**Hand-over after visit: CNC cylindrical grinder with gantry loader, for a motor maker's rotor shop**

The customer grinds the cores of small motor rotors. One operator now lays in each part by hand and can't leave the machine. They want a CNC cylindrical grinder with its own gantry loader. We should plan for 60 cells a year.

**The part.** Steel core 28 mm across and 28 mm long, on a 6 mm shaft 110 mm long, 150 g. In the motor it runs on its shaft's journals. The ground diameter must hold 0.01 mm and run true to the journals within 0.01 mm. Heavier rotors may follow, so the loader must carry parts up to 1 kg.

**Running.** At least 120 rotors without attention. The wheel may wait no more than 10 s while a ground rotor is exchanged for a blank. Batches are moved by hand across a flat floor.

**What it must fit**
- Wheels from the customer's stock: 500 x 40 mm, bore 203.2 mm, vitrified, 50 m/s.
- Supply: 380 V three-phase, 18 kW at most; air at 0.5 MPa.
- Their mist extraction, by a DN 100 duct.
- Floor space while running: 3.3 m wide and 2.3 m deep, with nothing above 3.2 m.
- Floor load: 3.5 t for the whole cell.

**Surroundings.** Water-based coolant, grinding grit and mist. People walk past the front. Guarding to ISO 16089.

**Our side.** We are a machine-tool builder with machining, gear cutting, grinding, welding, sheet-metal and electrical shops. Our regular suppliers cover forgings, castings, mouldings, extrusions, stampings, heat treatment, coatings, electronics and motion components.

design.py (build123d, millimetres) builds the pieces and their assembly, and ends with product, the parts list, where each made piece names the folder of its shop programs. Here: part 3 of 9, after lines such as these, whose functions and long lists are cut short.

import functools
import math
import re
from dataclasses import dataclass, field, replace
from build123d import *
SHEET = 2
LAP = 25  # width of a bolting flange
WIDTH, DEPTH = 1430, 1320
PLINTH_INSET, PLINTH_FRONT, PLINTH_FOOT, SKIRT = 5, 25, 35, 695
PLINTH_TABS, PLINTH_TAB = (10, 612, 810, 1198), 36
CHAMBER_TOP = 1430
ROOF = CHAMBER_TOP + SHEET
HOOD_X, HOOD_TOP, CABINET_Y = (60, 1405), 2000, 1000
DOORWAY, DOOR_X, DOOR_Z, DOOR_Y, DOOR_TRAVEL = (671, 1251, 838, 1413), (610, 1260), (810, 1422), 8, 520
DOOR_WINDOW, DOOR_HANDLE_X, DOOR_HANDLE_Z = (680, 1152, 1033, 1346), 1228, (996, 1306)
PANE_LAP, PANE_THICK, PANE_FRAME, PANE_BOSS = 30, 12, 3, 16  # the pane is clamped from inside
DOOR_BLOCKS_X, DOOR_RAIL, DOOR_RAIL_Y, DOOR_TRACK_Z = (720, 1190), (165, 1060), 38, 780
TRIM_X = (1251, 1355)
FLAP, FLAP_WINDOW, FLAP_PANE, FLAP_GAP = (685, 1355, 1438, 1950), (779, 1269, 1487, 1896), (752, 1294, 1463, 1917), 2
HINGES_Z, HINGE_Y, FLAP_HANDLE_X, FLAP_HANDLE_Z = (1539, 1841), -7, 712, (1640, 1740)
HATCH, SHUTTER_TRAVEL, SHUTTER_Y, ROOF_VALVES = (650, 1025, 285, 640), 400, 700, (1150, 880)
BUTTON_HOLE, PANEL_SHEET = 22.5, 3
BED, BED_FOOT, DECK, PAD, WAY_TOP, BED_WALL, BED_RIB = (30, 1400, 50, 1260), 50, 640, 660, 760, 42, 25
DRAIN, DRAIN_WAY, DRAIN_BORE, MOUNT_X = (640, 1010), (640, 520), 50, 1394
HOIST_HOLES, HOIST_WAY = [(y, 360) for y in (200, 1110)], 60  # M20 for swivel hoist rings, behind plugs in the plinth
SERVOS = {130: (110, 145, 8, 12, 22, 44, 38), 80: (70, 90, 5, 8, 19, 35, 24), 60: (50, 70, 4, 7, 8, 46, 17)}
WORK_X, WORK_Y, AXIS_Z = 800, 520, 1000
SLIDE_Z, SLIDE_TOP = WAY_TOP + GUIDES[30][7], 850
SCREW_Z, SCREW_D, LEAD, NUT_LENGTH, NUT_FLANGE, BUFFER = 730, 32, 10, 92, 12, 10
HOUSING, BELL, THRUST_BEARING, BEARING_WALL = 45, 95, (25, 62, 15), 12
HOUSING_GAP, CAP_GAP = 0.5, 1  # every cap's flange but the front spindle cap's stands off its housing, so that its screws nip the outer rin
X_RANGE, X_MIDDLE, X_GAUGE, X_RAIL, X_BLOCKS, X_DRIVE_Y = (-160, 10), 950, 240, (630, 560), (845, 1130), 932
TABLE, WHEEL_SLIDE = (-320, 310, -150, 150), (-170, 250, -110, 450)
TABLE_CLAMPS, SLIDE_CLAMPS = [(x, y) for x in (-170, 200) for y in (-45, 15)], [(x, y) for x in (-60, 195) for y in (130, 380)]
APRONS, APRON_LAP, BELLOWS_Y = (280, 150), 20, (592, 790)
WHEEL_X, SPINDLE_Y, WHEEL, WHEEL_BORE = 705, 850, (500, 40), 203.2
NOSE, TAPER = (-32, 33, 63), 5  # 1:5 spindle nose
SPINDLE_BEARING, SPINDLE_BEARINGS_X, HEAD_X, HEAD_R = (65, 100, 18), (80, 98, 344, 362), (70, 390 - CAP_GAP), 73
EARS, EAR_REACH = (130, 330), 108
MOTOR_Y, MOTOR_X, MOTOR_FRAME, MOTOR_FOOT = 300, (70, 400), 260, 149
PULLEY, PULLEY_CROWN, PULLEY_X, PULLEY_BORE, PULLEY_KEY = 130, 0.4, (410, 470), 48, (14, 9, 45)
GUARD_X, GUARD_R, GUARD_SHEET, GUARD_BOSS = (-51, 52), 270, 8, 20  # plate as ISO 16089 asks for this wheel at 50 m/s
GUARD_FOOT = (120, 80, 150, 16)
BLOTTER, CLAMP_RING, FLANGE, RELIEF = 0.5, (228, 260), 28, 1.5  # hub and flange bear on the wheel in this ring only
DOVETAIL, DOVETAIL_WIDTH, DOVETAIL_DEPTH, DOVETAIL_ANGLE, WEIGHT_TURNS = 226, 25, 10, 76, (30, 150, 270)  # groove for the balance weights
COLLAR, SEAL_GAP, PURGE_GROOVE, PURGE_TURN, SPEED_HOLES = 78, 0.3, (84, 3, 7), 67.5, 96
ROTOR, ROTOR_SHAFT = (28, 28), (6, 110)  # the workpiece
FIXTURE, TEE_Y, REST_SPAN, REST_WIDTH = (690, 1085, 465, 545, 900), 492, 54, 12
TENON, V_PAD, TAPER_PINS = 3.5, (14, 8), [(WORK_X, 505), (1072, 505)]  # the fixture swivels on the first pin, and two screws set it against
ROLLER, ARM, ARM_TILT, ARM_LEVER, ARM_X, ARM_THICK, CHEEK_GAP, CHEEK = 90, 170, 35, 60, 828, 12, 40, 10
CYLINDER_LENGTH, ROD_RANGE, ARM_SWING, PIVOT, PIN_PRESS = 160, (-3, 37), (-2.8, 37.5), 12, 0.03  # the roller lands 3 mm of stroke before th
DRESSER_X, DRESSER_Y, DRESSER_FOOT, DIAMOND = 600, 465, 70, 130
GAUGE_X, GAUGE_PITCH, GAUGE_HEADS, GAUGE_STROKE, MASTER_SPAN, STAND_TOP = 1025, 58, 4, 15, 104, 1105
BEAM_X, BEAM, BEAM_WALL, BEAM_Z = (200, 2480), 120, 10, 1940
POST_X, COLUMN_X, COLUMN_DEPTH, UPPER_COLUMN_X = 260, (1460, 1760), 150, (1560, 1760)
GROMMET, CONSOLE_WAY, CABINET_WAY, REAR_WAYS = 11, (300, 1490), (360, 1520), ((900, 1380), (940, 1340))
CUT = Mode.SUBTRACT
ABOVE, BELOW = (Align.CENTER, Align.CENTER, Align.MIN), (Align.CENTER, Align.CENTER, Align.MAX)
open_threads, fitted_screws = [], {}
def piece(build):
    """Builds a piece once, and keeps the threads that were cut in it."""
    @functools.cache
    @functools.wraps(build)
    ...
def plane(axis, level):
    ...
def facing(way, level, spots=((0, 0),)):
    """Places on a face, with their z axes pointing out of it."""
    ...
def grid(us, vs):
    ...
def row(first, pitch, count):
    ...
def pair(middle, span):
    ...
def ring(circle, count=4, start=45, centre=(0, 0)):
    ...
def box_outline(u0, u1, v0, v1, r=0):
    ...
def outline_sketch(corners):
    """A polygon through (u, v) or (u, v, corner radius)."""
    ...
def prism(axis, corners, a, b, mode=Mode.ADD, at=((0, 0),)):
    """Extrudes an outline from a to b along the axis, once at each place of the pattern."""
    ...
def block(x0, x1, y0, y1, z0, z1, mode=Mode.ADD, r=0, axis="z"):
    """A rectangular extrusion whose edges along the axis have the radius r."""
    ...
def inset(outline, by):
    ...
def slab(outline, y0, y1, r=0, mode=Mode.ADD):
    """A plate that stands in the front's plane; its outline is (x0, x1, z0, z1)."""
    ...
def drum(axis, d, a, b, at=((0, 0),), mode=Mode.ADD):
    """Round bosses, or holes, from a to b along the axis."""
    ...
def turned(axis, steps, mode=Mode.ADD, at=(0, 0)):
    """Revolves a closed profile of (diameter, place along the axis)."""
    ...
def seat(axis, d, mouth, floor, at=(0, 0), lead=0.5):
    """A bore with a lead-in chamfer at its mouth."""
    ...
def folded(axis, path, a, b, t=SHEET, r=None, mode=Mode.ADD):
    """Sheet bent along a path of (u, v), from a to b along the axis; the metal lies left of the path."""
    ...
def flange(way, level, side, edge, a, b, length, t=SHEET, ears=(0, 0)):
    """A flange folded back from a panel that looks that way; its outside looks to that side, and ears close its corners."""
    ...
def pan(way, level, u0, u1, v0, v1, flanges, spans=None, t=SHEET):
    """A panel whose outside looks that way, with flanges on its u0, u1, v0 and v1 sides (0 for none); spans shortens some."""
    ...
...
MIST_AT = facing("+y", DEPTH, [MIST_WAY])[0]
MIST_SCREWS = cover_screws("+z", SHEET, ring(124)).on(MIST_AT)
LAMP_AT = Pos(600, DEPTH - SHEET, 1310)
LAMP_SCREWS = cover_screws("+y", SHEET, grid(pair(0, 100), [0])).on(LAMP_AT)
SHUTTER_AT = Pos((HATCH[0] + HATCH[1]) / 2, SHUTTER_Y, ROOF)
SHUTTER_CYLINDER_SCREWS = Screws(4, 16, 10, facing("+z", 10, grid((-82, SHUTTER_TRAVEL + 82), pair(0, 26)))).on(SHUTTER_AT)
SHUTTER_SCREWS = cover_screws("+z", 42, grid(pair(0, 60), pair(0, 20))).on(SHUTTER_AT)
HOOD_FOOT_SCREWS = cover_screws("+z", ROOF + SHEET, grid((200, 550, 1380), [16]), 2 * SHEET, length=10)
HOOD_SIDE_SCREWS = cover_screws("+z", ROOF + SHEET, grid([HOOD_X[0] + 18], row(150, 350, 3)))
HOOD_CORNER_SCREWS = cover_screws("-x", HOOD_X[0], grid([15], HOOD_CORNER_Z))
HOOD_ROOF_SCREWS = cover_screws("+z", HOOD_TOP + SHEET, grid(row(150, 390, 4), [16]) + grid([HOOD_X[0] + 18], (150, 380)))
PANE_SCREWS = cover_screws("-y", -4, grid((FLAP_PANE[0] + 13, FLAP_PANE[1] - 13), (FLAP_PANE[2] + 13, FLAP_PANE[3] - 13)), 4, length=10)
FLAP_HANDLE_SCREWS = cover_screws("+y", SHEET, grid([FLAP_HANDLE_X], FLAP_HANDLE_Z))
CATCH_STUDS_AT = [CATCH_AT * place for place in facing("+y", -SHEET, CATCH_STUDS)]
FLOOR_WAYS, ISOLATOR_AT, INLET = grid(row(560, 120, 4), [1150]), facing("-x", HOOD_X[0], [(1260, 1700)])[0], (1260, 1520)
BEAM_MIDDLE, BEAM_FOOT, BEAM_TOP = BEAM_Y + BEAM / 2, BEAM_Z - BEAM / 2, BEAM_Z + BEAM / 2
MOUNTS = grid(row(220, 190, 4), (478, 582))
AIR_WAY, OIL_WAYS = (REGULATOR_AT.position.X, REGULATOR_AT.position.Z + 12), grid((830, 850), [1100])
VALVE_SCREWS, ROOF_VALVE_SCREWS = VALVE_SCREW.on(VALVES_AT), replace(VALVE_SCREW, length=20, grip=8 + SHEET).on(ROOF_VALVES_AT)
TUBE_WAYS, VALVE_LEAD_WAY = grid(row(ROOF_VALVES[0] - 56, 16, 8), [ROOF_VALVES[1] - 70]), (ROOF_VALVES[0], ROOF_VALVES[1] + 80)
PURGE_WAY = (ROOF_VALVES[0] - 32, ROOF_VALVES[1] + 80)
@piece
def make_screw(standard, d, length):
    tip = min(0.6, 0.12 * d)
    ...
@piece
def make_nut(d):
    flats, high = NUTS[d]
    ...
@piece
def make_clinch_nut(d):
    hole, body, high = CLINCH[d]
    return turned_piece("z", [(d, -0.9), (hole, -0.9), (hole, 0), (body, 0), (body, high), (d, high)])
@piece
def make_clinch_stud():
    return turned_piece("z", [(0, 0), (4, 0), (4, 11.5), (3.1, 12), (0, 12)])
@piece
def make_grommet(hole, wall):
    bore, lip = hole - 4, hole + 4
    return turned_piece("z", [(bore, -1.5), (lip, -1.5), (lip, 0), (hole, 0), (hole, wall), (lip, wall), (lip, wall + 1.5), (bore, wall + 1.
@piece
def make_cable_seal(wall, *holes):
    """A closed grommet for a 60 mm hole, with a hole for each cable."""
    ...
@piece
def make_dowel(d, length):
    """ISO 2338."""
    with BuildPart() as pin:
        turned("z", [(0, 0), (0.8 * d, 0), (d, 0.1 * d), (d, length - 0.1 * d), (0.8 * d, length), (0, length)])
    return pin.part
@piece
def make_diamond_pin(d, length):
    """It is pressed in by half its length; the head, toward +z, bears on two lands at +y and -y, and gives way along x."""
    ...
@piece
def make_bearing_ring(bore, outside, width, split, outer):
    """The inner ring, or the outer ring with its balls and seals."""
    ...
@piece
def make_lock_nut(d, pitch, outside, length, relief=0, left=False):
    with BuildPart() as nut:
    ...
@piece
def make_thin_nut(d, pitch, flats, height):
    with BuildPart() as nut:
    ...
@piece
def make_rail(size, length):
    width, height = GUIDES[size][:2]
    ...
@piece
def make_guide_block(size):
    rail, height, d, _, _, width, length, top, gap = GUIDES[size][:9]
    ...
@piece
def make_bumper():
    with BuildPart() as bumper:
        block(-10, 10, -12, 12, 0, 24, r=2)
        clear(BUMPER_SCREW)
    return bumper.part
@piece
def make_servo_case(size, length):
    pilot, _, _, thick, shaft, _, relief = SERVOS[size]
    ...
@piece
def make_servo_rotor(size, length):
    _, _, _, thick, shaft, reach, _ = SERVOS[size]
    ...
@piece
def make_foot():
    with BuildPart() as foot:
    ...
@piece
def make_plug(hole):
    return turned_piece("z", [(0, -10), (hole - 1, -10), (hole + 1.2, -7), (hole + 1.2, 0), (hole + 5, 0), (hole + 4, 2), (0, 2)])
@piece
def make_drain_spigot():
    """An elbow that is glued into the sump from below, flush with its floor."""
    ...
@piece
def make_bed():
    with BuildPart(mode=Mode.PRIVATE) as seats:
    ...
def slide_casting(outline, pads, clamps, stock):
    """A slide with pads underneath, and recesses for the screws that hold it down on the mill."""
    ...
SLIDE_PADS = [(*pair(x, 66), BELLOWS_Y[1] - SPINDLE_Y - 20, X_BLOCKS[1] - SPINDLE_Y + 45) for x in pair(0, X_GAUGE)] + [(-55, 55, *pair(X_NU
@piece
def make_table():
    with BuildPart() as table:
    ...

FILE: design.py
@piece
def make_wheel_slide():
    with BuildPart() as slide:
        add(slide_casting(WHEEL_SLIDE, SLIDE_PADS, SLIDE_CLAMPS, 0))
        clear(*[s.seen_from(SLIDE_AT) for s in (X_BLOCK_SCREWS, X_BRACKET_SCREWS)])
        tap(*[s.seen_from(SLIDE_AT) for s in (HEAD_SCREWS, GUARD_FOOT_SCREWS, MOTOR_FOOT_SCREWS, CAM_SCREWS, BELT_GUARD_SCREWS, BELLOWS_REAR_SCREWS)])
        pin_holes(HEAD_DOWELS_AT, 8, -13, SLIDE_AT)
        drum("z", 9, 0, SLIDE_TOP - SLIDE_Z, SLIDE_CLAMPS, CUT)
    return slide.part


@piece
def make_bearing_housing():
    with BuildPart() as housing:
        block(0, HOUSING - HOUSING_GAP, -65, 65, PAD - SCREW_Z, 53, r=2, axis="x")
        seat("x", THRUST_BEARING[1], HOUSING - HOUSING_GAP, BEARING_WALL)
        drum("x", 40, 0, BEARING_WALL, mode=CUT)
        tap(BELL_SCREWS)
        clear(HOUSING_SCREWS)
        pin_holes(HOUSING_DOWELS, 8, 13)
    return housing.part


@piece
def make_motor_bell():
    face = HOUSING + BELL
    with BuildPart() as bell:
        block(HOUSING, face, -65, 65, -65, 65, r=8, axis="x")
        drum("x", THRUST_BEARING[1] - 0.05, THRUST_END, HOUSING)
        seat("x", SERVOS[130][0], face, face - 5)
        drum("x", 70, HOUSING + 17, face, mode=CUT)
        drum("x", 52, THRUST_END, face, mode=CUT)
        drum("z", 16, 0, 65, grid((75, 109), [0]), CUT)  # for the coupling's clamp screws
        clear(BELL_SCREWS)
        tap(FEED_MOTOR_SCREWS)
    return bell.part


END_CAP = [(52, THRUST_END), (61, THRUST_END), (61.95, THRUST_END + 0.5), (61.95, HOUSING), (105, HOUSING), (106, HOUSING + 0.5), (106, HOUSING + 17.5), (105, HOUSING + 18), (39, HOUSING + 18), (39, HOUSING + 14), (52, HOUSING + 14)]


@piece
def make_end_cap():
    with BuildPart() as cap:
        turned("x", END_CAP)
        clear(BELL_SCREWS)
    return cap.part


@piece
def make_nut_bracket():
    with BuildPart() as bracket:
        block(-50, 0, -50, 50, -42, SLIDE_Z - SCREW_Z, r=4, axis="x")
        seat("x", 50, 0, -50)
        tap(NUT_SCREWS, BRACKET_SCREWS)
    return bracket.part


@piece
def make_ball_screw(span):
    journal, end = THRUST_BEARING[0], THRUST_END + 20
    with BuildPart() as screw:
        turned("x", [(0, -span - end), (journal, -span - end), (journal, -span - BEARING_WALL), (SCREW_D, -span - BEARING_WALL), (SCREW_D, BEARING_WALL), (journal, BEARING_WALL), (journal, end), (20, end), (20, 89), (18, 90), (0, 90)])
        thread("x", journal, end, THRUST_END - 2, True, 1.5)
        thread("x", journal, -span - end, 2 - span - THRUST_END, True, 1.5)
    return screw.part


@piece
def make_ball_nut():
    with BuildPart() as nut:
        drum("x", 80, 0, NUT_FLANGE)
        block(0, NUT_FLANGE, -40, 40, -31, 31, Mode.INTERSECT)
        drum("x", 49.95, NUT_FLANGE - NUT_LENGTH, 0)
        drum("x", SCREW_D + 0.1, -NUT_LENGTH, NUT_FLANGE, mode=CUT)
        clear(NUT_SCREWS)
    return nut.part


@piece
def make_buffer():
    with BuildPart() as buffer:
        turned("x", box_outline(SCREW_D + 2, 50, -BUFFER, 0))
    return buffer.part


@piece
def make_coupling():
    """The motor's hub is clamped on at the bench and plugs into the other; the claws aren't drawn."""
    with BuildPart() as coupling:
        turned("x", [(20, 64), (56, 64), (56, 89), (50, 89), (50, 95), (56, 95), (56, 120), (22, 120), (22, 93), (20, 93)])
    return coupling.part


@piece
def make_apron(length):
    with BuildPart() as apron:
        folded("x", [(TABLE[3] + 4, -78), (TABLE[3] + 4, SHEET), (TABLE[2] - 4, SHEET), (TABLE[2] - 4, -78)], -APRON_LAP, length)
        clear(APRON_SCREWS)
    return apron.part


@piece
def make_bellows():
    length, top, half, folds = BELLOWS_Y[1] - BELLOWS_Y[0], SLIDE_Z - WAY_TOP, 165, 12
    pitch = (length - 16) / folds
    with BuildPart() as bellows:
        crest = [(4 + k * pitch / 2, top - 4 - 7 * (k % 2)) for k in range(2 * folds + 1)]
        prism("x", crest + [(y, z - 1.5) for y, z in crest[::-1]], -half, half)
        for side in (-1, 1):
            wall = [(side * (half - 7 * (k % 2)), y) for k, (y, _) in enumerate(crest)]
            prism("z", wall + [(x - side * 1.5, y) for x, y in wall[::-1]], -40, top - 11)
        block(-half, half, 0, 4, 0, top - 3)
        block(-56, 56, 0, 4, 0, top - 15, CUT)
        prism("z", box_outline(-15, 15, -15, 0), 0, 5, at=grid(pair(0, X_GAUGE), [0]))
        block(-half, half, length - 12, length, top - 14, top)
        clear(BELLOWS_FRONT_SCREWS.seen_from(BELLOWS_AT), BELLOWS_REAR_SCREWS.seen_from(BELLOWS_AT))
    return bellows.part


# ---------------------------------------------------------------- wheelhead

def spindle_housing_pattern(stock):
    """The housing's outside, parted through the spindle; stock lies on its foot and ends."""
    foot, (x0, x1) = HEAD_FOOT - stock, (HEAD_X[0] - stock, HEAD_X[1] + stock)
    with BuildPart() as housing:
        prism("x", [(-HEAD_R, foot - 5), (HEAD_R, foot - 5), (HEAD_R, HEAD_R, HEAD_R - 0.5), (-HEAD_R, HEAD_R, HEAD_R - 0.5)], x0 - 5, x1 + 5)
        for way, side in (("-y", -1), ("+y", 1)):
            drafted(way, box_outline(*EARS, foot - 10, HEAD_FOOT + 30, 6), side * (HEAD_R - 5), side * EAR_REACH)
            drafted("+y" if side < 0 else "-y", box_outline(HEAD_X[0] + 40, HEAD_X[1] - 40, HEAD_FOOT + 34, -66, 16), side * HEAD_R, side * 15, 2, CUT)
            fillet(housing.edges().filter_by_position(Axis.Y, *pair(side * 15, 0.1)).filter_by(lambda edge: edge.bounding_box().size.Y < 0.1 and edge.bounding_box().size.X < 260), 5)
        if stock:
            rim = box_outline(x0 - 2, x1 + 2, foot - 2, 2 * HEAD_R)
            extrude((plane("y", 0) * outline_sketch(rim)).faces(), EAR_REACH + 1, both=True, taper=1, mode=Mode.INTERSECT)
        else:
            block(x0, x1, -EAR_REACH, EAR_REACH, foot, HEAD_R, Mode.INTERSECT)
    return housing.part


def spindle_bore(stock, prints=0):
    seat_d, front, rear = SPINDLE_BEARING[1] - 2 * stock, SPINDLE_BEARINGS_X[1] + SPINDLE_BEARING[2], SPINDLE_BEARINGS_X[2]
    half = [(seat_d, HEAD_X[0] - prints), (seat_d, front + 12), (SPINDLE_BEARING[1] + 4, front + 12)]
    half.insert(0, (0, HEAD_X[0] - prints))
    return half + [(d, front + rear - x) for d, x in half[::-1]]


@piece
def make_spindle_housing():
    with BuildPart() as housing:
        add(spindle_housing_pattern(0))
        turned("x", spindle_bore(0), CUT)
        for mouth, inward in zip(HEAD_X, (1, -1)):
            seat("x", SPINDLE_BEARING[1], mouth, mouth + inward)
        tap(*[s.seen_from(HEAD) for s in (FRONT_CAP_SCREWS, REAR_CAP_SCREWS, GUARD_SCREWS)])
        clear(HEAD_SCREWS.seen_from(HEAD))
        drum("z", 9, HEAD_FOOT, HEAD_FOOT + 32, HEAD_CLAMPS, CUT)
        pin_holes(HEAD_DOWELS_AT, 8, 13, HEAD)
    return housing.part


def taper_at(x):
    return round(NOSE[2] - (NOSE[1] - x) / TAPER, 3)


JOURNAL_END, SPINDLE_END = SPINDLE_BEARINGS_X[3] + 17, PULLEY_X[1] - 2
JOURNAL_RELIEF = (SPINDLE_BEARING[0] - 0.4, SPINDLE_BEARINGS_X[1] + 32, SPINDLE_BEARINGS_X[2] - 14)  # the spacer is centred by the journal at both ends
SPINDLE = [(0, -58), (27, -58), (30, -56.5), (30, NOSE[0]), (taper_at(NOSE[0]), NOSE[0]), (NOSE[2], NOSE[1]), (NOSE[2], 45), (COLLAR - 1, 45), (COLLAR, 45.5), (COLLAR, SPINDLE_BEARINGS_X[0]),
           (SPINDLE_BEARING[0], SPINDLE_BEARINGS_X[0]), (SPINDLE_BEARING[0], JOURNAL_END - 1), (SPINDLE_BEARING[0] - 2, JOURNAL_END), (60, JOURNAL_END), (60, 400), (56, 402), (56, PULLEY_X[0]),
           (PULLEY_BORE, PULLEY_X[0]), (PULLEY_BORE, SPINDLE_END - 1), (PULLEY_BORE - 2, SPINDLE_END), (0, SPINDLE_END)]


def pulley_keyseat():
    width, height, length = PULLEY_KEY
    block(*pair(sum(PULLEY_X) / 2, length), *pair(0, width), PULLEY_BORE / 2 - 5.5, PULLEY_BORE, CUT, width / 2 - 0.1)  # DIN 6885
    tap(PULLEY_SCREW.on(Pos(PULLEY_X[0], 0, 0)))


@piece
def make_spindle():
    with BuildPart() as spindle:
        turned("x", SPINDLE)
        turned("x", box_outline(JOURNAL_RELIEF[0], COLLAR, *JOURNAL_RELIEF[1:]), CUT)
        pulley_keyseat()
        thread("x", 30, -58, NOSE[0] - 3, True, 1.5, left=True)  # the cut tightens a left-hand nut
        thread("x", 60, 402, JOURNAL_END + 4, True, 2)
    return spindle.part


@piece
def make_key():
    width, height, length = PULLEY_KEY
    with BuildPart() as key:
        block(*pair((PULLEY_X[1] - PULLEY_X[0]) / 2, length), *pair(0, width), PULLEY_BORE / 2 - 5.5, PULLEY_BORE / 2 - 5.5 + height, r=width / 2 - 0.1)
    return key.part


SPACER_LENGTH = SPINDLE_BEARINGS_X[2] - SPINDLE_BEARINGS_X[1] - SPINDLE_BEARING[2]
SPACER, OUTER_SPACER = (SPINDLE_BEARING[0] + 0.04, 76), (88, SPINDLE_BEARING[1] - 0.1)
CAP_BORE = COLLAR + 2 * SEAL_GAP
SPINDLE_CAP = [(84, -10), (99, -10), (99.95, -9.5), (99.95, 0), (139, 0), (140, 0.5), (140, 9.5), (139, 10), (CAP_BORE + 1, 10), (CAP_BORE, 9.5), (CAP_BORE, -8), (84, -8)]
HUB = [(taper_at(-36) - 0.02, -36), (148, -36), (149.85, -35), (149.85, -18), (WHEEL_BORE - 2.1, -18), (WHEEL_BORE - 0.1, -17), (WHEEL_BORE - 0.1, WHEEL_FACE),
       (CLAMP_RING[1] - 1, WHEEL_FACE), (CLAMP_RING[1], WHEEL_FACE + 0.5), (CLAMP_RING[1], 34), (CLAMP_RING[1] - 12, 40), (taper_at(40) - 0.02, 40)]
HUB_RELIEF, HUB_CLAMPS = (204, CLAMP_RING[0], WHEEL_FACE, WHEEL_FACE + RELIEF), ring(178, 2, 22.5)
WHEEL_FLANGE = [(151, FLANGE_FACE), (CLAMP_RING[1] - 1, FLANGE_FACE), (CLAMP_RING[1], FLANGE_FACE + 0.5), (CLAMP_RING[1], -WHEEL_FACE - 0.5), (CLAMP_RING[1] - 1, -WHEEL_FACE),
                (CLAMP_RING[0], -WHEEL_FACE), (CLAMP_RING[0], -WHEEL_FACE - RELIEF), (151, -WHEEL_FACE - RELIEF), (150, -WHEEL_FACE - RELIEF - 0.5), (150, FLANGE_FACE + 0.5)]
dovetail_width = lambda depth: DOVETAIL_WIDTH - 2 * (DOVETAIL_DEPTH - depth) / math.tan(math.radians(DOVETAIL_ANGLE))
WEIGHT_POCKETS, WEIGHT_LIFT = ring(DOVETAIL, 2, 0), 0.4
WEIGHT = [(0, 0), (dovetail_width(0), 0), (dovetail_width(8), -8), (dovetail_width(8), WEIGHT_LIFT - DOVETAIL_DEPTH), (0, WEIGHT_LIFT - DOVETAIL_DEPTH)]
PULLEY_WIDTH = PULLEY_X[1] - PULLEY_X[0]
PULLEY_RIM = [(PULLEY_BORE + 1, 0), (PULLEY - 3, 0), (PULLEY - 2 * PULLEY_CROWN, 1), (PULLEY, PULLEY_WIDTH / 3), (PULLEY, 2 * PULLEY_WIDTH / 3), (PULLEY - 2 * PULLEY_CROWN, PULLEY_WIDTH - 1), (PULLEY - 3, PULLEY_WIDTH),
              (PULLEY_BORE + 1, PULLEY_WIDTH), (PULLEY_BORE + 0.02, PULLEY_WIDTH - 0.5), (PULLEY_BORE + 0.02, 0.5)]
END_WASHER = [(11, PULLEY_WIDTH), (62, PULLEY_WIDTH), (62, PULLEY_WIDTH + 7), (60, PULLEY_WIDTH + 8), (11, PULLEY_WIDTH + 8)]


def turned_piece(axis, steps):
    with BuildPart() as ring_:
        turned(axis, steps)
    return ring_.part


@piece
def make_bearing_spacer(bore, outside):
    return turned_piece("x", box_outline(bore, outside, 0, SPACER_LENGTH))


@piece
def make_spindle_cap():
    """Air from the groove blows out through the narrow gap round the spindle, and keeps slurry from the bearings."""
    with BuildPart() as cap:
        turned("x", SPINDLE_CAP)
        drum("x", *PURGE_GROOVE, mode=CUT)
        with Locations(*PURGE_PORT.places):
            Cylinder(2.1, 30, align=BELOW, mode=CUT)
        tap(PURGE_PORT)
        clear(CAP_SCREWS, GUARD_SCREWS.seen_from(CAPS_AT[0]))
    return cap.part


@piece
def make_v_ring():
    """It is stretched over the collar, and its lip runs on the front cap."""
    face, bore = HEAD_X[0] - 10, COLLAR - 1.8
    return turned_piece("x", [(bore, face - 9), (87, face - 9), (87, face - 5), (82, face - 5), (92, face - 0.7), (90.5, face), (bore, face - 4)])


@piece
def make_wheel_hub():
    with BuildPart() as hub:
        turned("x", HUB)
        turned("x", box_outline(*HUB_RELIEF), CUT)
        tap(FLANGE_SCREWS.seen_from(HEAD), PULLER_HOLES)
        drum("x", 9, -18, 40, HUB_CLAMPS, CUT)  # screws hold it down on the mill
    return hub.part


@piece
def make_wheel_flange():
    floor = FLANGE_FACE + DOVETAIL_DEPTH
    with BuildPart() as ring_:
        turned("x", WHEEL_FLANGE)
        turned("x", [(DOVETAIL - dovetail_width(0), FLANGE_FACE), (DOVETAIL + dovetail_width(0), FLANGE_FACE), (DOVETAIL + DOVETAIL_WIDTH, floor), (DOVETAIL - DOVETAIL_WIDTH, floor)], CUT)
        drum("x", DOVETAIL_WIDTH + 1, FLANGE_FACE, floor, WEIGHT_POCKETS, CUT)  # here the weights go in
        clear(FLANGE_SCREWS.seen_from(HEAD))
    return ring_.part


@piece
def make_balance_weight():
    """It slides round the groove, and its screw lifts it against the flanks."""
    with BuildPart() as weight:
        turned("z", WEIGHT)
        tap(BALANCE_SCREW, through=DOVETAIL_DEPTH - WEIGHT_LIFT)
    return weight.part


@piece
def make_blotter():
    return turned_piece("x", box_outline(HUB_RELIEF[0], CLAMP_RING[1] + 4, *pair(0, BLOTTER)))


@piece
def make_wheel():
    return turned_piece("x", box_outline(WHEEL_BORE, WHEEL[0], *pair(0, WHEEL[1])))


@piece
def make_pulley():
    with BuildPart() as pulley:
        turned("x", PULLEY_RIM)
        block(0, PULLEY_WIDTH, *pair(0, PULLEY_KEY[0]), 0, PULLEY_BORE / 2 + 3.8, CUT)
        drum("x", 16, PULLEY_WIDTH - 6, PULLEY_WIDTH, ring(SPEED_HOLES), CUT)  # the speed sensor counts them
    return pulley.part


@piece
def make_end_washer():
    return turned_piece("x", END_WASHER)

@piece
def make_belt(first, second, centres, width, thick):
    """A closed belt round two pulleys, the second on +y."""
    lean = math.asin((first - second) / 2 / centres)
    with BuildPart() as belt:
        for more, mode in ((thick, Mode.ADD), (0, CUT)):
            touch = [(y + (d / 2 + more) * math.sin(lean), (d / 2 + more) * math.cos(lean)) for y, d in ((0, first), (centres, second))]
            with BuildSketch(Plane.YZ):
                Circle(first / 2 + more)
                with Locations((centres, 0)):
                    Circle(second / 2 + more)
                Polygon(*[(y, -z) for y, z in touch], *touch[::-1], align=None)
            extrude(amount=width / 2, both=True, mode=mode)
    return belt.part


@piece
def make_spindle_motor():
    half, (x0, x1) = MOTOR_FRAME / 2, MOTOR_X
    with BuildPart() as motor:
        block(x0, x1, -half, half, -half, half, r=40, axis="x")
        prism("x", box_outline(-3, 3, -8, 8), x0 + 60, x1 - 30, CUT, grid(row(-72, 24, 7), [half]))  # cooling ribs
        block(*pair(sum(MOTOR_X) / 2, 220), -MOTOR_FOOT, MOTOR_FOOT, HEAD_FOOT, HEAD_FOOT + 18)
        block(*pair(sum(MOTOR_X) / 2, 220), -90, 90, HEAD_FOOT, 10 - half)
        block(x0 + 10, x0 + 130, -60, 60, half - 10, half + 50, r=8)  # terminal box
        drum("x", 56.2, x0 + 20, x1, mode=CUT)
        drum("x", 131, x0 + 69.9, x1 - 39.9, mode=CUT)
        prism("z", box_outline(-5.5, 5.5, -5.5, 5.5 + BELT_SLACK, 5.4), HEAD_FOOT, HEAD_FOOT + 18, CUT, [tuple(p.position)[:2] for p in MOTOR_FOOT_SCREWS.seen_from(MOTOR_AT).places])
    return motor.part


@piece
def make_tension_cam():
    """Its hexagon stands above the feet of housing and motor, where a spanner can swing."""
    with BuildPart() as cam:
        drum("z", CAM, 0, CAM_HEIGHT, [(0, CAM_THROW)])
        prism("z", ring(CAM_HEXAGON / math.cos(math.pi / 6), 6, 0), CAM_HEIGHT, CAM_SCREW.grip)
        clear(CAM_SCREW)
    return cam.part


@piece
def make_spindle_rotor():
    with BuildPart() as rotor:
        turned("x", [(0, MOTOR_X[0] + 21), (56, MOTOR_X[0] + 21), *SPINDLE[-5:]])
        drum("x", 130, MOTOR_X[0] + 70, MOTOR_X[1] - 40)
        pulley_keyseat()
    return rotor.part


GUARD_PATH = [*GUARD_LIP, (OCTAGON, GUARD_R), (GUARD_R, OCTAGON), (GUARD_R, -OCTAGON), (OCTAGON, -GUARD_R), (-105, -GUARD_R)]
GUARD_OUTER, GUARD_CORNER = GUARD_R + GUARD_SHEET, OCTAGON + 3.5
GUARD_SIDE = [(-212, 200), (-164.5, GUARD_OUTER, 16), (GUARD_CORNER, GUARD_OUTER, 16), (GUARD_OUTER, GUARD_CORNER, 16), (GUARD_OUTER, -GUARD_CORNER, 16), (GUARD_CORNER, -GUARD_OUTER, 16), (-105, -GUARD_OUTER),
              (-105, -150, 20), (-150, -90, 20), (-150, 100, 20)]


@piece
def make_guard_band():
    with BuildPart() as band:
        folded("x", GUARD_PATH, *GUARD_X, GUARD_SHEET)
        drum("z", BUTTON_HOLE, GUARD_R, GUARD_OUTER, [(0, NOZZLE_Y)], CUT)
    return band.part


@piece
def make_guard_back():
    with BuildPart() as back:
        prism("x", GUARD_SIDE, GUARD_X[1], HEAD_X[0] - 10)
        drum("x", 100, GUARD_X[1], HEAD_X[0], mode=CUT)
        clear(GUARD_SCREWS.seen_from(HEAD))
    return back.part


@piece
def make_guard_cover():
    with BuildPart() as cover:
        prism("x", GUARD_SIDE, GUARD_X[0] - GUARD_SHEET, GUARD_X[0])
        drum("x", 60, GUARD_X[0] - GUARD_SHEET, GUARD_X[0], mode=CUT)
        clear(GUARD_COVER_SCREWS.seen_from(HEAD))
    return cover.part


@piece
def make_guard_boss():
    with BuildPart() as boss:
        drum("z", GUARD_BOSS, 0, GUARD_X[1] - GUARD_X[0])
        tap(GUARD_COVER_SCREWS.only(0).seen_from(GUARD_BOSSES_AT[0]))
    return boss.part


@piece
def make_guard_foot():
    with BuildPart() as foot:
        block(HEAD_X[0] - 10, *GUARD_FOOT[:3], HEAD_FOOT, HEAD_FOOT + GUARD_FOOT[3])
        clear(GUARD_FOOT_SCREWS.seen_from(HEAD))
    return foot.part


@piece
def make_speed_sensor():
    tip = PULLEY_X[1] + 2 - BELT_GUARD_X[1] - SHEET
    with BuildPart() as sensor:
        turned("z", [(0, tip), (18, tip), (18, 30), (10, 30), (10, 42), (0, 42)])
        prism("z", ring(27.7, 6, 0), 0, 4)
        thread("z", 18, tip, 0, True, 1)
    return sensor.part


@piece
def make_nozzle():
    with BuildPart() as nozzle:
        prism("z", ring(31, 6, 0), 0, 7)
        turned("z", [(0, -14), (22, -14), (22, 0), (14, 0), (14, 26), (0, 26)])
        drum("z", 9, -14, 26, mode=CUT)
        thread("z", 22, -14, 0, True, 1)
    return nozzle.part


@piece
def make_belt_guard():
    front, rear, top = BELT_GUARD
    with BuildPart() as guard:
        folded("x", [(front - 24, HEAD_FOOT), (front, HEAD_FOOT), (front, top), (rear, top), (rear, HEAD_FOOT), (rear + 24, HEAD_FOOT)], *BELT_GUARD_X)
        clear(BELT_GUARD_SCREWS.seen_from(HEAD))
    return guard.part


@piece
def make_belt_guard_side(inner):
    x = BELT_GUARD_X[0] - SHEET if inner else BELT_GUARD_X[1]
    with BuildPart() as side:
        block(x, x + SHEET, BELT_GUARD[0] - SHEET, BELT_GUARD[1] + SHEET, HEAD_FOOT + 2, BELT_GUARD[2] + SHEET, r=4, axis="x")
        if inner:
            prism("x", [(-42, HEAD_FOOT), (42, HEAD_FOOT), (42, 42, 41), (-42, 42, 41)], x, x + SHEET, CUT, grid((0, MOTOR_Y), [0]))  # it drops over both shafts
        else:
            drum("x", 18.5, x, x + SHEET, [(0, SPEED_HOLES / 2)], CUT)
    return side.part


# ---------------------------------------------------------------- fixture, work drive, dresser and gauge

TEE_NECK, TEE_ROOM = (12, 10), (20, 9)


@piece
def fixture_blank():
    with BuildPart() as base:
        block(0, FIXTURE[1] - FIXTURE[0], FIXTURE[2] - TEE_Y, FIXTURE[3] - TEE_Y, 0, FIXTURE[4] - SLIDE_TOP)
        clear(FIXTURE_SCREWS.seen_from(FIXTURE_AT))
        tap(STAND_SCREWS.seen_from(FIXTURE_AT))
        pin_holes(TAPER_PINS_AT[:1], 8, 13, FIXTURE_AT)
        pin_holes(TAPER_PINS_AT[1:], 12, 14, FIXTURE_AT)
        pin_holes(TAPER_SCREWS.places, 7, 20, FIXTURE_AT)
        tap(TAPER_SCREWS.seen_from(FIXTURE_AT), through=15)
    return base.part


@piece
def make_fixture_base():
    top, length = FIXTURE[4] - SLIDE_TOP, FIXTURE[1] - FIXTURE[0]
    with BuildPart() as base:
        add(fixture_blank())
        open_threads[-1] += fixture_blank().threads
        block(0, length, *pair(0, TEE_NECK[0]), top - TEE_NECK[1], top, CUT)  # DIN 650 T-slot 12
        block(0, length, *pair(0, TEE_ROOM[0]), top - TEE_NECK[1] - TEE_ROOM[1], top - TEE_NECK[1], CUT)
    return base.part


@piece
def make_tee_nut():
    with BuildPart() as nut:
        block(-8, 8, -9, 9, -7, 0)
        block(-8, 8, -5.85, 5.85, 0, 6)
        tap(Screws(REST_SCREW.d, 0, 0, facing("+z", 6)), through=13)
    return nut.part


REST_TOP, REST_FOOT, VEE = -0.5, FIXTURE[4] - AXIS_Z, ROTOR_SHAFT[0] / 2 * math.sqrt(2)


@piece
def rest_blank(top, foot):
    with BuildPart() as rest:
        prism("x", [(-42, foot), (13, foot), (13, top), (-14, top), (-14, REST_FOOT + 18, 6.5), (-42, REST_FOOT + 18, 2)], *pair(0, REST_WIDTH))
        clear(REST_SCREW)
    return rest.part


@piece
def make_v_rest():
    """A tenon in the T-slot sets it square, and in line with its fellow."""
    tenon = pair(TEE_Y - WORK_Y, TEE_NECK[0] - 0.02)
    with BuildPart() as rest:
        add(rest_blank(REST_TOP, REST_FOOT - TENON))
        for y0, y1 in ((-42, tenon[0]), (tenon[1], 13)):
            block(*pair(0, REST_WIDTH), y0, y1, REST_FOOT - TENON, REST_FOOT, CUT)
        block(*pair(0, REST_WIDTH), *pair(0, V_PAD[0]), REST_TOP - V_PAD[1], REST_TOP, CUT)
    return rest.part


@piece
def make_v_pad():
    with BuildPart() as pad:
        block(*pair(0, REST_WIDTH), *pair(0, V_PAD[0] - 0.04), REST_TOP - V_PAD[1], REST_TOP)
        prism("x", [(0, -VEE), (VEE, 0), (-VEE, 0)], *pair(0, REST_WIDTH), CUT)
    return pad.part


def make_work_stop():
    return rest_blank(4, REST_FOOT)


@piece
def make_rotor():
    with BuildPart() as rotor:
        drum("x", ROTOR_SHAFT[0], *pair(0, ROTOR_SHAFT[1]))
        drum("x", ROTOR[0], *pair(0, ROTOR[1]))
    return rotor.part


@piece
def make_master_shaft():
    return turned_piece("x", box_outline(0, ROTOR_SHAFT[0], *pair(0, 200)))


@piece
def make_arm_foot():
    with BuildPart() as foot:
        block(*pair(0, CHEEK_GAP), -70, 45, ARM_FOOT, ARM_FOOT + 20)
        clear(ARM_FOOT_SCREWS.seen_from(ARM_PIVOT))
        tap(LEFT_CHEEK_SCREWS.seen_from(ARM_PIVOT), RIGHT_CHEEK_SCREWS.seen_from(ARM_PIVOT))
    return foot.part


@piece
def make_arm_cheek():
    eye = -CYLINDER_LENGTH
    with BuildPart() as cheek:
        prism("x", [(-70, ARM_FOOT), (45, ARM_FOOT), (45, -70, 10), (22, 22, 18), (-22, 22, 18), (-50, 20 - ARM_LEVER, 12), (eye - 20, 20 - ARM_LEVER, 16), (eye - 20, -20 - ARM_LEVER, 16), (-70, -20 - ARM_LEVER, 8)], *pair(0, CHEEK))
        drum("x", PIVOT + 4, *pair(0, CHEEK), [(0, 0), (eye, -ARM_LEVER)], CUT)
        clear(RIGHT_CHEEK_SCREWS.seen_from(CHEEKS_AT[1]))
    return cheek.part


BUSH = [(PIVOT + 0.05, ARM_THICK / 2 + 0.1), (22, ARM_THICK / 2 + 0.1), (22, CHEEK_GAP / 2), (PIVOT + 4.04, CHEEK_GAP / 2), (PIVOT + 4.04, CHEEK_GAP / 2 + CHEEK - 0.5), (PIVOT + 3.04, CHEEK_GAP / 2 + CHEEK), (PIVOT + 0.05, CHEEK_GAP / 2 + CHEEK)]


@piece
def make_pivot_bush():
    return turned_piece("x", BUSH)


@piece
def make_drive_arm():
    sin, cos = math.sin(math.radians(ARM_TILT)), math.cos(math.radians(ARM_TILT))
    lever = lambda along, across: (across * cos - along * sin, -across * sin - along * cos)
    root = (20 - 12 * sin) / cos
    with BuildPart() as arm:
        prism("x", [(*lever(-root, -12), 10), (*lever(ARM_LEVER + 12, -12), 11), (*lever(ARM_LEVER + 12, 12), 11), (*lever(root, 12), 11), (ARM - 62, -20, 11), (ARM - 42, -42, 6), (ARM + 42, -42, 6), (ARM + 42, 42, 6), (ARM - 42, 42, 6), (ARM - 62, 20, 11)], *pair(0, ARM_THICK))
        drum("x", PIVOT - PIN_PRESS, *pair(0, ARM_THICK), mode=CUT)
        drum("x", 8 - PIN_PRESS, *pair(0, ARM_THICK), [lever(ARM_LEVER, 0)], CUT)
        seat("x", 34, ARM_THICK / 2, -ARM_THICK / 2, (ARM, 0))
        clear(GEARMOTOR_SCREWS.seen_from(ARM_AT))
    return arm.part


@piece
def make_cylinder_barrel():
    with BuildPart() as barrel:
        prism("x", box_outline(-11, 18, -11, 11, 10), *pair(0, ARM_THICK))
        drum("y", 38, 16, 100)
        drum("z", 10, 0, 26, grid([0], (22, 82)))  # air ports
        drum("y", 32, 26 + ROD_RANGE[0], 36 + ROD_RANGE[1], mode=CUT)
        drum("y", 12.1, 30, 100, mode=CUT)
        drum("x", PIVOT + 0.04, *pair(0, ARM_THICK), mode=CUT)
    return barrel.part


@piece
def make_cylinder_rod():
    with BuildPart() as rod:
        drum("y", 31.9, 26, 36)
        drum("y", 12, 36, CYLINDER_LENGTH - 30)
        block(-12, 12, CYLINDER_LENGTH - 32, CYLINDER_LENGTH + 9, -9, 9, r=6, axis="x")
        block(*pair(0, ARM_THICK + 0.2), CYLINDER_LENGTH - 23, CYLINDER_LENGTH + 9, -9, 9, CUT)
        drum("x", 8.05, -12, 12, [(CYLINDER_LENGTH, 0)], CUT)
    return rod.part


@piece
def make_gearmotor():
    with BuildPart() as motor:
        block(0, 42, -40, 40, -40, 40, r=6, axis="x")
        turned("x", [(0, 42), (78, 42), (78, 73), (72, 76), (0, 76)])
        drum("x", 33.95, -4, 0)
        drum("x", 15.1, -4, 10, mode=CUT)
        drum("x", 40.2, 9.9, 24.1, mode=CUT)
        tap(GEARMOTOR_SCREW)
    return motor.part


@piece
def make_gearmotor_shaft():
    with BuildPart() as shaft:
        drum("x", 15, ROLLER_X - 7.5, 10)
        drum("x", 20, ROLLER_X + 8, -4.1)
        drum("x", 40, 10, 24)
        block(*pair(ROLLER_X, 14), -2.5, 2.5, 0, 9.5)  # key
        tap(ROLLER_SCREW.seen_from(GEARMOTOR_AT))
    return shaft.part


@piece
def make_drive_roller():
    with BuildPart() as roller:
        turned("x", [(15, ROLLER_X - 8), (ROLLER - 2, ROLLER_X - 8), (ROLLER, ROLLER_X - 7), (ROLLER, ROLLER_X + 7), (ROLLER - 2, ROLLER_X + 8), (15, ROLLER_X + 8)])
        block(*pair(ROLLER_X, 16), -2.5, 2.5, 0, 9.8, CUT)
    return roller.part


@piece
def make_roller_washer():
    return turned_piece("x", box_outline(5.3, 20, ROLLER_X - 10, ROLLER_X - 8))


@piece
def make_dresser_riser():
    with BuildPart() as riser:
        block(-92, -28, -70, 70, SLIDE_TOP - AXIS_Z, -DRESSER_FOOT, r=4)
        clear(DRESSER_SCREWS.seen_from(DRESSER_AT))
    return riser.part


@piece
def make_dresser_motor():
    with BuildPart() as motor:
        turned("x", [(0, -240), (90, -240), (100, -235), (100, -34), (76, -21), (0, -21)])
        block(-92, -28, -70, 70, -DRESSER_FOOT, 15 - DRESSER_FOOT)
        block(-92, -36, -36, 36, -DRESSER_FOOT, -20)
        drum("x", 40.1, -220, -21, mode=CUT)
        drum("x", 56.6, -190.1, -69.9, mode=CUT)
        clear(DRESSER_SCREWS.seen_from(DRESSER_AT))
    return motor.part


@piece
def make_dresser_shaft():
    with BuildPart() as shaft:
        turned("x", [(0, -219), (40, -219), (40, -20), (56, -20), (56, -8), (40, -8), (40, 7), (30, 7), (30, 26), (0, 26)])  # 40 mm interface
        drum("x", 56, -190, -70)
        thread("x", 30, 26, 7, True, 1.5)
    return shaft.part


@piece
def make_diamond_roller():
    return turned_piece("x", [(40, -8), (100, -8), (DIAMOND, -3), (DIAMOND, 3), (100, 8), (40, 8)])


@piece
def make_gauge_stand():
    top = STAND_TOP - SLIDE_TOP
    with BuildPart() as stand:
        prism("x", [(0, 2), (26, 2), (26, 100, 12), (47, 150, 12), (47, top), (17, top), (17, 140, 12), (0, 105, 12)], -30, 30)
        clear(STAND_SCREWS.seen_from(STAND_AT))
        tap(GAUGE_BAR_SCREWS.seen_from(STAND_AT))
    return stand.part


PROBE_TIP = -ROTOR[0] / 2 - GAUGE_STROKE


@piece
def make_gauge_probe():
    """It stands between the V rests, and measures the rotor from below while it is ground."""
    foot, top = FIXTURE[4] - AXIS_Z, PROBE_TIP - 8
    with BuildPart() as body:
        prism("x", [(-42, foot), (13, foot), (13, top, 3), (-14, top, 3), (-14, foot + 18), (-42, foot + 18, 2)], -12, 12)
        drum("z", 16, PROBE_TIP - 45, PROBE_TIP - 39 + GAUGE_STROKE, mode=CUT)
        drum("z", 8.1, PROBE_TIP - 45, top, mode=CUT)
        clear(REST_SCREW)
    return body.part


@piece
def make_probe_plunger():
    return turned_piece("z", [(0, PROBE_TIP - 45), (15.9, PROBE_TIP - 45), (15.9, PROBE_TIP - 39), (8, PROBE_TIP - 39), (8, PROBE_TIP - 2), (4, PROBE_TIP), (0, PROBE_TIP)])


@piece
def make_gauge_bar():
    with BuildPart() as bar:
        block(*pair(0, GAUGE_PITCH * GAUGE_HEADS - 20), -10, 10, 0, 26)
        clear(GAUGE_BAR_SCREWS.seen_from(GAUGE_BAR_AT))
        tap(GAUGE_HEAD_SCREWS.seen_from(GAUGE_BAR_AT))
    return bar.part


@piece
def make_gauge_head():
    """Four of them compare a shaft's journals with the master's, which a hand exchanges for it; their sprung tips are drawn fast."""
    drop, tip = AXIS_Z - GAUGE_HEADS_AT[0].position.Z, WORK_Y + ROTOR_SHAFT[0] / 2 - GAUGE_HEADS_AT[0].position.Y
    with BuildPart() as head:
        block(-13, 13, -22, 0, -38, 13, r=2)
        prism("y", [(-15, -38), (15, -38), (15, -70), (8, -88), (-8, -88), (-15, -70)], -22, -2)
        drum("z", 8, 13, 26, [(0, -11)])  # air that lifts the tip; each pair of heads shares a tube
        drum("z", 5, drop - 3, -88, [(0, -10)])
        drum("y", 3, tip, -10, [(0, drop)])
        clear(GAUGE_HEAD_SCREW)
    return head.part


# ---------------------------------------------------------------- enclosure

PLINTH_TOP, RIM_FRONT, RIM_REAR, RIM_SIDE = PAD + SHEET, BED[2] + 45, BED[3] - 35, BED[0] + 45
SIDES = {"left": ("-x", 0, 1, 2), "right": ("+x", WIDTH, -1, 3)}  # way, x, inward, its rim screws


@piece
def make_plinth_front():
    with BuildPart() as panel:
        pan("-y", PLINTH_FRONT, PLINTH_INSET, WIDTH - PLINTH_INSET, PLINTH_FOOT, PLINTH_TOP, (20, 20, 0, RIM_FRONT - PLINTH_FRONT))
        prism("y", box_outline(0, PLINTH_TAB, 12, PLINTH_FOOT), PLINTH_FRONT, PLINTH_FRONT + SHEET, at=grid(PLINTH_TABS, [0]))
        clear(RIM_SCREWS[0])
    return panel.part


@piece
def make_plinth_rear():
    with BuildPart() as panel:
        pan("+y", DEPTH - PLINTH_INSET, PLINTH_INSET, WIDTH - PLINTH_INSET, PLINTH_FOOT, PLINTH_TOP, (20, 20, 0, DEPTH - PLINTH_INSET - RIM_REAR))
        drum("y", DRAIN_BORE + 10, DEPTH - 10, DEPTH, [DRAIN_WAY], CUT)
        clear(RIM_SCREWS[1])
    return panel.part


@piece
def make_plinth_side(side):
    way, x, inward, screws = SIDES[side]
    with BuildPart() as panel:
        pan(way, x + inward * PLINTH_INSET, PLINTH_FRONT + 21, DEPTH - PLINTH_INSET - 21, PLINTH_FOOT, PLINTH_TOP, (0, 0, 16, RIM_SIDE - PLINTH_INSET), {3: (RIM_FRONT + 1, RIM_REAR - 1)})
        if side == "right":
            drum("x", 44, x - 10, x, MOUNTS, CUT)
        drum("x", HOIST_WAY, x - 10, x + 10, HOIST_HOLES, CUT)
        clear(RIM_SCREWS[screws])
    return panel.part


@piece
def make_chamber_front():
    with BuildPart() as panel:
        folded("x", [(30, CHAMBER_TOP), (0, CHAMBER_TOP), (0, SKIRT), (PLINTH_FRONT, PLINTH_TOP), (RIM_FRONT, PLINTH_TOP)], 2 * SHEET, WIDTH - 2 * SHEET)
        for way, x, _, _ in SIDES.values():
            flange("-y", 0, way, x, SKIRT + 3, CHAMBER_TOP - 2 * SHEET, LAP)
        block(*DOORWAY[:2], 0, SHEET, *DOORWAY[2:], CUT, 3, "y")
        clear(RIM_SCREWS[0], *CORNER_SCREWS[:2], TRIM_SCREWS, LOCK_SCREWS)
        clinch("Chamber front")
    return panel.part


@piece
def make_chamber_rear():
    with BuildPart() as panel:
        pan("+y", DEPTH, 0, WIDTH, PLINTH_TOP, CHAMBER_TOP, (LAP, LAP, DEPTH - RIM_REAR, 30))
        drum("y", 24, DEPTH - SHEET, DEPTH, REAR_WAYS, CUT)  # for coolant hose and pump lead
        drum("y", 96, DEPTH - SHEET, DEPTH, [MIST_WAY], CUT)
        prism("y", box_outline(*inset(SERVICE_HATCH, 22), 10), DEPTH - SHEET, DEPTH, CUT, [(place.position.X, 0) for place in SERVICE_HATCHES_AT])
        clear(RIM_SCREWS[1], *CORNER_SCREWS[2:], LAMP_SCREWS)
        clinch("Chamber rear")
    return panel.part


@piece
def make_service_hatch():
    with BuildPart() as hatch:
        slab(SERVICE_HATCH, DEPTH, DEPTH + SHEET, 4)
        prism("y", box_outline(-45, 45, -3, 3, 2), DEPTH, DEPTH + SHEET, CUT, grid(row(140, 110, 3), row(1170, 12, 6)))  # air in, to the spindle motor and the extractor
        clear(HATCH_SCREWS)
    return hatch.part


@piece
def make_mist_spigot():
    with BuildPart() as spigot:
        turned("z", [(96, 0), (140, 0), (140, SHEET), (99, SHEET), (99, 50), (96, 50)])  # DN 100 duct
        clear(MIST_SCREWS.seen_from(MIST_AT))
    return spigot.part


@piece
def make_corner_seal():
    """It closes the joint between two floor flanges of the chamber."""
    with BuildPart() as seal:
        block(*pair(0, 69), *pair(0, 30), 0, 1.5)
    return seal.part


@piece
def make_chamber_side(side):
    way, x, inward, screws = SIDES[side]
    with BuildPart() as panel:
        pan(way, x + inward * SHEET, 2 * SHEET, DEPTH - 2 * SHEET, PLINTH_TOP, CHAMBER_TOP, (0, 0, RIM_SIDE - SHEET, 28), {2: (RIM_FRONT + 1, RIM_REAR - 1), 3: (31, DEPTH - 31)})
        prism("x", [(0, SKIRT), (0, PLINTH_TOP), (PLINTH_FRONT, PLINTH_TOP)], x - 5, x + 5, CUT)
        clear(RIM_SCREWS[screws])
        if side == "right":
            drum("x", GROMMET, x - 5, x, OIL_WAYS, CUT)
        clinch(f"Chamber {side}")
    return panel.part


@piece
def make_chamber_roof():
    with BuildPart() as roof:
        block(0, WIDTH, 0, DEPTH, CHAMBER_TOP, ROOF, r=3)
        block(*HATCH, CHAMBER_TOP, ROOF, CUT, 10)
        block(*pair(POST_X, BEAM + 4), *pair(BEAM_MIDDLE, BEAM + 4), CHAMBER_TOP, ROOF, CUT, 2)
        drum("z", 60, CHAMBER_TOP, ROOF, FLOOR_WAYS, CUT)
        drum("z", GROMMET, CHAMBER_TOP, ROOF, [*TUBE_WAYS[1:-1], VALVE_LEAD_WAY, PURGE_WAY], CUT)
        clear(ROOF_SCREWS, HOOD_FOOT_SCREWS, ROOF_VALVE_SCREWS, DOOR_GUIDE_SCREWS)
        clinch("Chamber roof")
    return roof.part

@piece
def make_door_track():
    with BuildPart() as track:
        block(DOOR_RAIL[0] - 35, sum(DOOR_RAIL) + 45, SHEET, SHEET + 60, DOOR_TRACK_Z - 10, DOOR_TRACK_Z)
        tap(DOOR_RAIL_SCREWS, *DOOR_STOP_SCREWS, through=10)
    return track.part


@piece
def make_sliding_door():
    with BuildPart() as door:
        pan("-y", DOOR_Y, *DOOR_X, *DOOR_Z, (22, 22, DOOR_RAIL_Y + 26 - DOOR_Y, DOOR_LIP))
        block(*DOOR_WINDOW[:2], DOOR_Y, DOOR_Y + SHEET, *DOOR_WINDOW[2:], CUT, 35, "y")
        clear(DOOR_BLOCK_SCREWS, DOOR_HANDLE_SCREWS, TONGUE_SCREWS)
    return door.part


@piece
def make_door_stile():
    with BuildPart() as stile:
        block(DOOR_HANDLE_X - 10, DOOR_X[1] - 6, DOOR_Y - SHEET, DOOR_Y, DOOR_Z[0] + 8, DOOR_Z[1] - 6)
        clear(DOOR_HANDLE_SCREWS)
    return stile.part


@piece
def make_door_pane():
    with BuildPart() as pane:
        slab(DOOR_PANE, DOOR_Y + SHEET, DOOR_Y + SHEET + PANE_THICK, 20)
    return pane.part


@piece
def make_pane_boss():
    with BuildPart() as boss:
        drum("z", PANE_BOSS, -PANE_THICK, 0)
        tap(Screws(6, 0, 0, [HOME]), through=PANE_THICK)
    return boss.part


@piece
def make_pane_frame():
    back = DOOR_Y + SHEET + PANE_THICK
    with BuildPart() as frame_:
        slab(inset(PANE_EDGE, -10), back, back + PANE_FRAME, 10)
        slab(inset(DOOR_WINDOW, -4), back, back + PANE_FRAME, 39, CUT)
        clear(PANE_FRAME_SCREWS)
    return frame_.part


HANDLE_STANDOFF = 50


@piece
def make_handle_post():
    with BuildPart() as post:
        turned("z", [(0, -12), (36, -12), (42, -9), (42, 9), (36, 12), (0, 12)], at=(0, -HANDLE_STANDOFF))
        drum("y", 19, -HANDLE_STANDOFF, 0)
        tap(Screws(6, 12, 0, facing("+y", 0)))
    return post.part


@piece
def make_handle_bar():
    return turned_piece("z", box_outline(20, 24, 12, DOOR_HANDLE_Z[1] - DOOR_HANDLE_Z[0] - 12))


@piece
def make_door_trim():
    with BuildPart() as trim:
        block(*TRIM_X, -12, 0, DOORWAY[2], CHAMBER_TOP)
        tap(TRIM_SCREWS, LOCK_SCREWS)
    return trim.part


@piece
def make_door_lock():
    with BuildPart() as lock:
        block(0, 40, 0, 27, -50, 50, r=4, axis="y")
        block(0, 26, *pair(TONGUE_AT.position.Y - SHEET, 5), -10, 10, CUT)
        clear(LOCK_SCREWS.seen_from(LOCK_AT))
    return lock.part


@piece
def make_lock_tongue():
    with BuildPart() as tongue:
        block(0, 4, -6, 6, -24, 24, r=2, axis="x")
        prism("y", [(4, -8), (30, -8, 3), (30, 8, 3), (4, 8)], -1.5, 1.5)
        block(16, 24, -1.5, 1.5, -4, 4, CUT)
        tap(TONGUE_SCREWS.seen_from(TONGUE_AT), through=4)
    return tongue.part


@piece
def make_door_guide():
    with BuildPart() as guide:
        block(*DOOR_GUIDE_X, *pair(DOOR_GUIDE_SCREWS.places[0].position.Y, 20), CHAMBER_TOP - 20, CHAMBER_TOP)
        tap(DOOR_GUIDE_SCREWS)
    return guide.part


@piece
def make_side_duct():
    with BuildPart() as duct:
        block(-32, 0, -12, 12, -165, 165, r=8, axis="y")
        clear(DUCT_SCREWS.seen_from(DUCT_AT))
    return duct.part


@piece
def make_work_lamp():
    with BuildPart() as lamp:
        block(-75, 75, -40, 0, -55, 55, r=5, axis="y")
        tap(LAMP_SCREWS.seen_from(LAMP_AT))
    return lamp.part


@piece
def make_shutter_cylinder():
    with BuildPart() as cylinder:
        block(-90, SHUTTER_TRAVEL + 90, -20, 20, 0, 10)
        block(-74, SHUTTER_TRAVEL + 74, -16, 16, 0, 28, r=2, axis="x")
        prism("z", box_outline(-12, 12, -20, 20), 0, 36, at=grid((-62, SHUTTER_TRAVEL + 62), [0]))  # end covers
        clear(SHUTTER_CYLINDER_SCREWS.seen_from(SHUTTER_AT))
    return cylinder.part


@piece
def make_shutter_slider():
    with BuildPart() as slider:
        block(-50, 50, -22, 22, 12, 40)
        block(-50, 50, -16.05, 16.05, 0, 28.05, CUT)
        tap(SHUTTER_SCREWS.seen_from(SHUTTER_AT))
    return slider.part


@piece
def make_shutter():
    with BuildPart() as shutter:
        folded("x", [(HATCH[2] - 15 - SHUTTER_Y, 3), (-32, 3), (-32, 40), (22, 40)], *pair(0, HATCH[1] - HATCH[0] + 30))
        clear(SHUTTER_SCREWS.seen_from(SHUTTER_AT))
    return shutter.part


@piece
def make_hood_front():
    with BuildPart() as panel:
        pan("-y", 0, *HOOD_X, ROOF, HOOD_TOP, (LAP, LAP, 30, 30))
        block(FLAP[0] - FLAP_GAP, FLAP[1] + FLAP_GAP, 0, 30, ROOF, FLAP[3] + FLAP_GAP, CUT)
        drum("y", 50, 0, SHEET, [CONSOLE_WAY], CUT)
        drum("y", 4, 0, SHEET, [(p.position.X, p.position.Z) for p in CATCH_STUDS_AT], CUT)
        clear(replace(HOOD_FOOT_SCREWS, grip=SHEET), HOOD_CORNER_SCREWS)
        clinch("Hood front")
    return panel.part


@piece
def make_hood_side():
    with BuildPart() as panel:
        pan("-x", HOOD_X[0] + SHEET, 2 * SHEET, CABINET_Y, ROOF, HOOD_TOP, (0, 0, 30, 30), {2: (31, CABINET_Y), 3: (31, CABINET_Y)})
        clear(HOOD_SIDE_SCREWS)
        clinch("Hood side")
    return panel.part


@piece
def make_hood_roof():
    with BuildPart() as roof:
        folded("x", [(0, HOOD_TOP), (410, HOOD_TOP), (410, HOOD_TOP + 15)], HOOD_X[0], HOOD_X[1] - 1)
        clear(HOOD_ROOF_SCREWS)
    return roof.part


@piece
def make_upper_door():
    with BuildPart() as door:
        pan("-y", 0, *FLAP, (12, 12, 12, 12))
        block(*FLAP_WINDOW[:2], 0, SHEET, *FLAP_WINDOW[2:], CUT, 8, "y")
        clear(FLAP_HANDLE_SCREWS)
        clinch("Upper door")
    return door.part


@piece
def make_upper_pane():
    with BuildPart() as pane:
        block(*FLAP_PANE[:2], -4, 0, *FLAP_PANE[2:], r=14, axis="y")
        clear(PANE_SCREWS)
    return pane.part


@piece
def make_loop_handle():
    z0, z1 = pair(0, FLAP_HANDLE_Z[1] - FLAP_HANDLE_Z[0])
    with BuildPart() as handle:
        with BuildLine() as path:
            FilletPolyline((0, 0, z0), (0, -35, z0), (0, -35, z1), (0, 0, z1), radius=12)
        with BuildSketch(Plane((0, 0, z0), z_dir=(0, -1, 0))):
            Circle(4.5)
        sweep()
        tap(Screws(4, 8, 0, facing("+y", 0, grid([0], (z0, z1)))))
    return handle.part


FLAP_SWING = 120
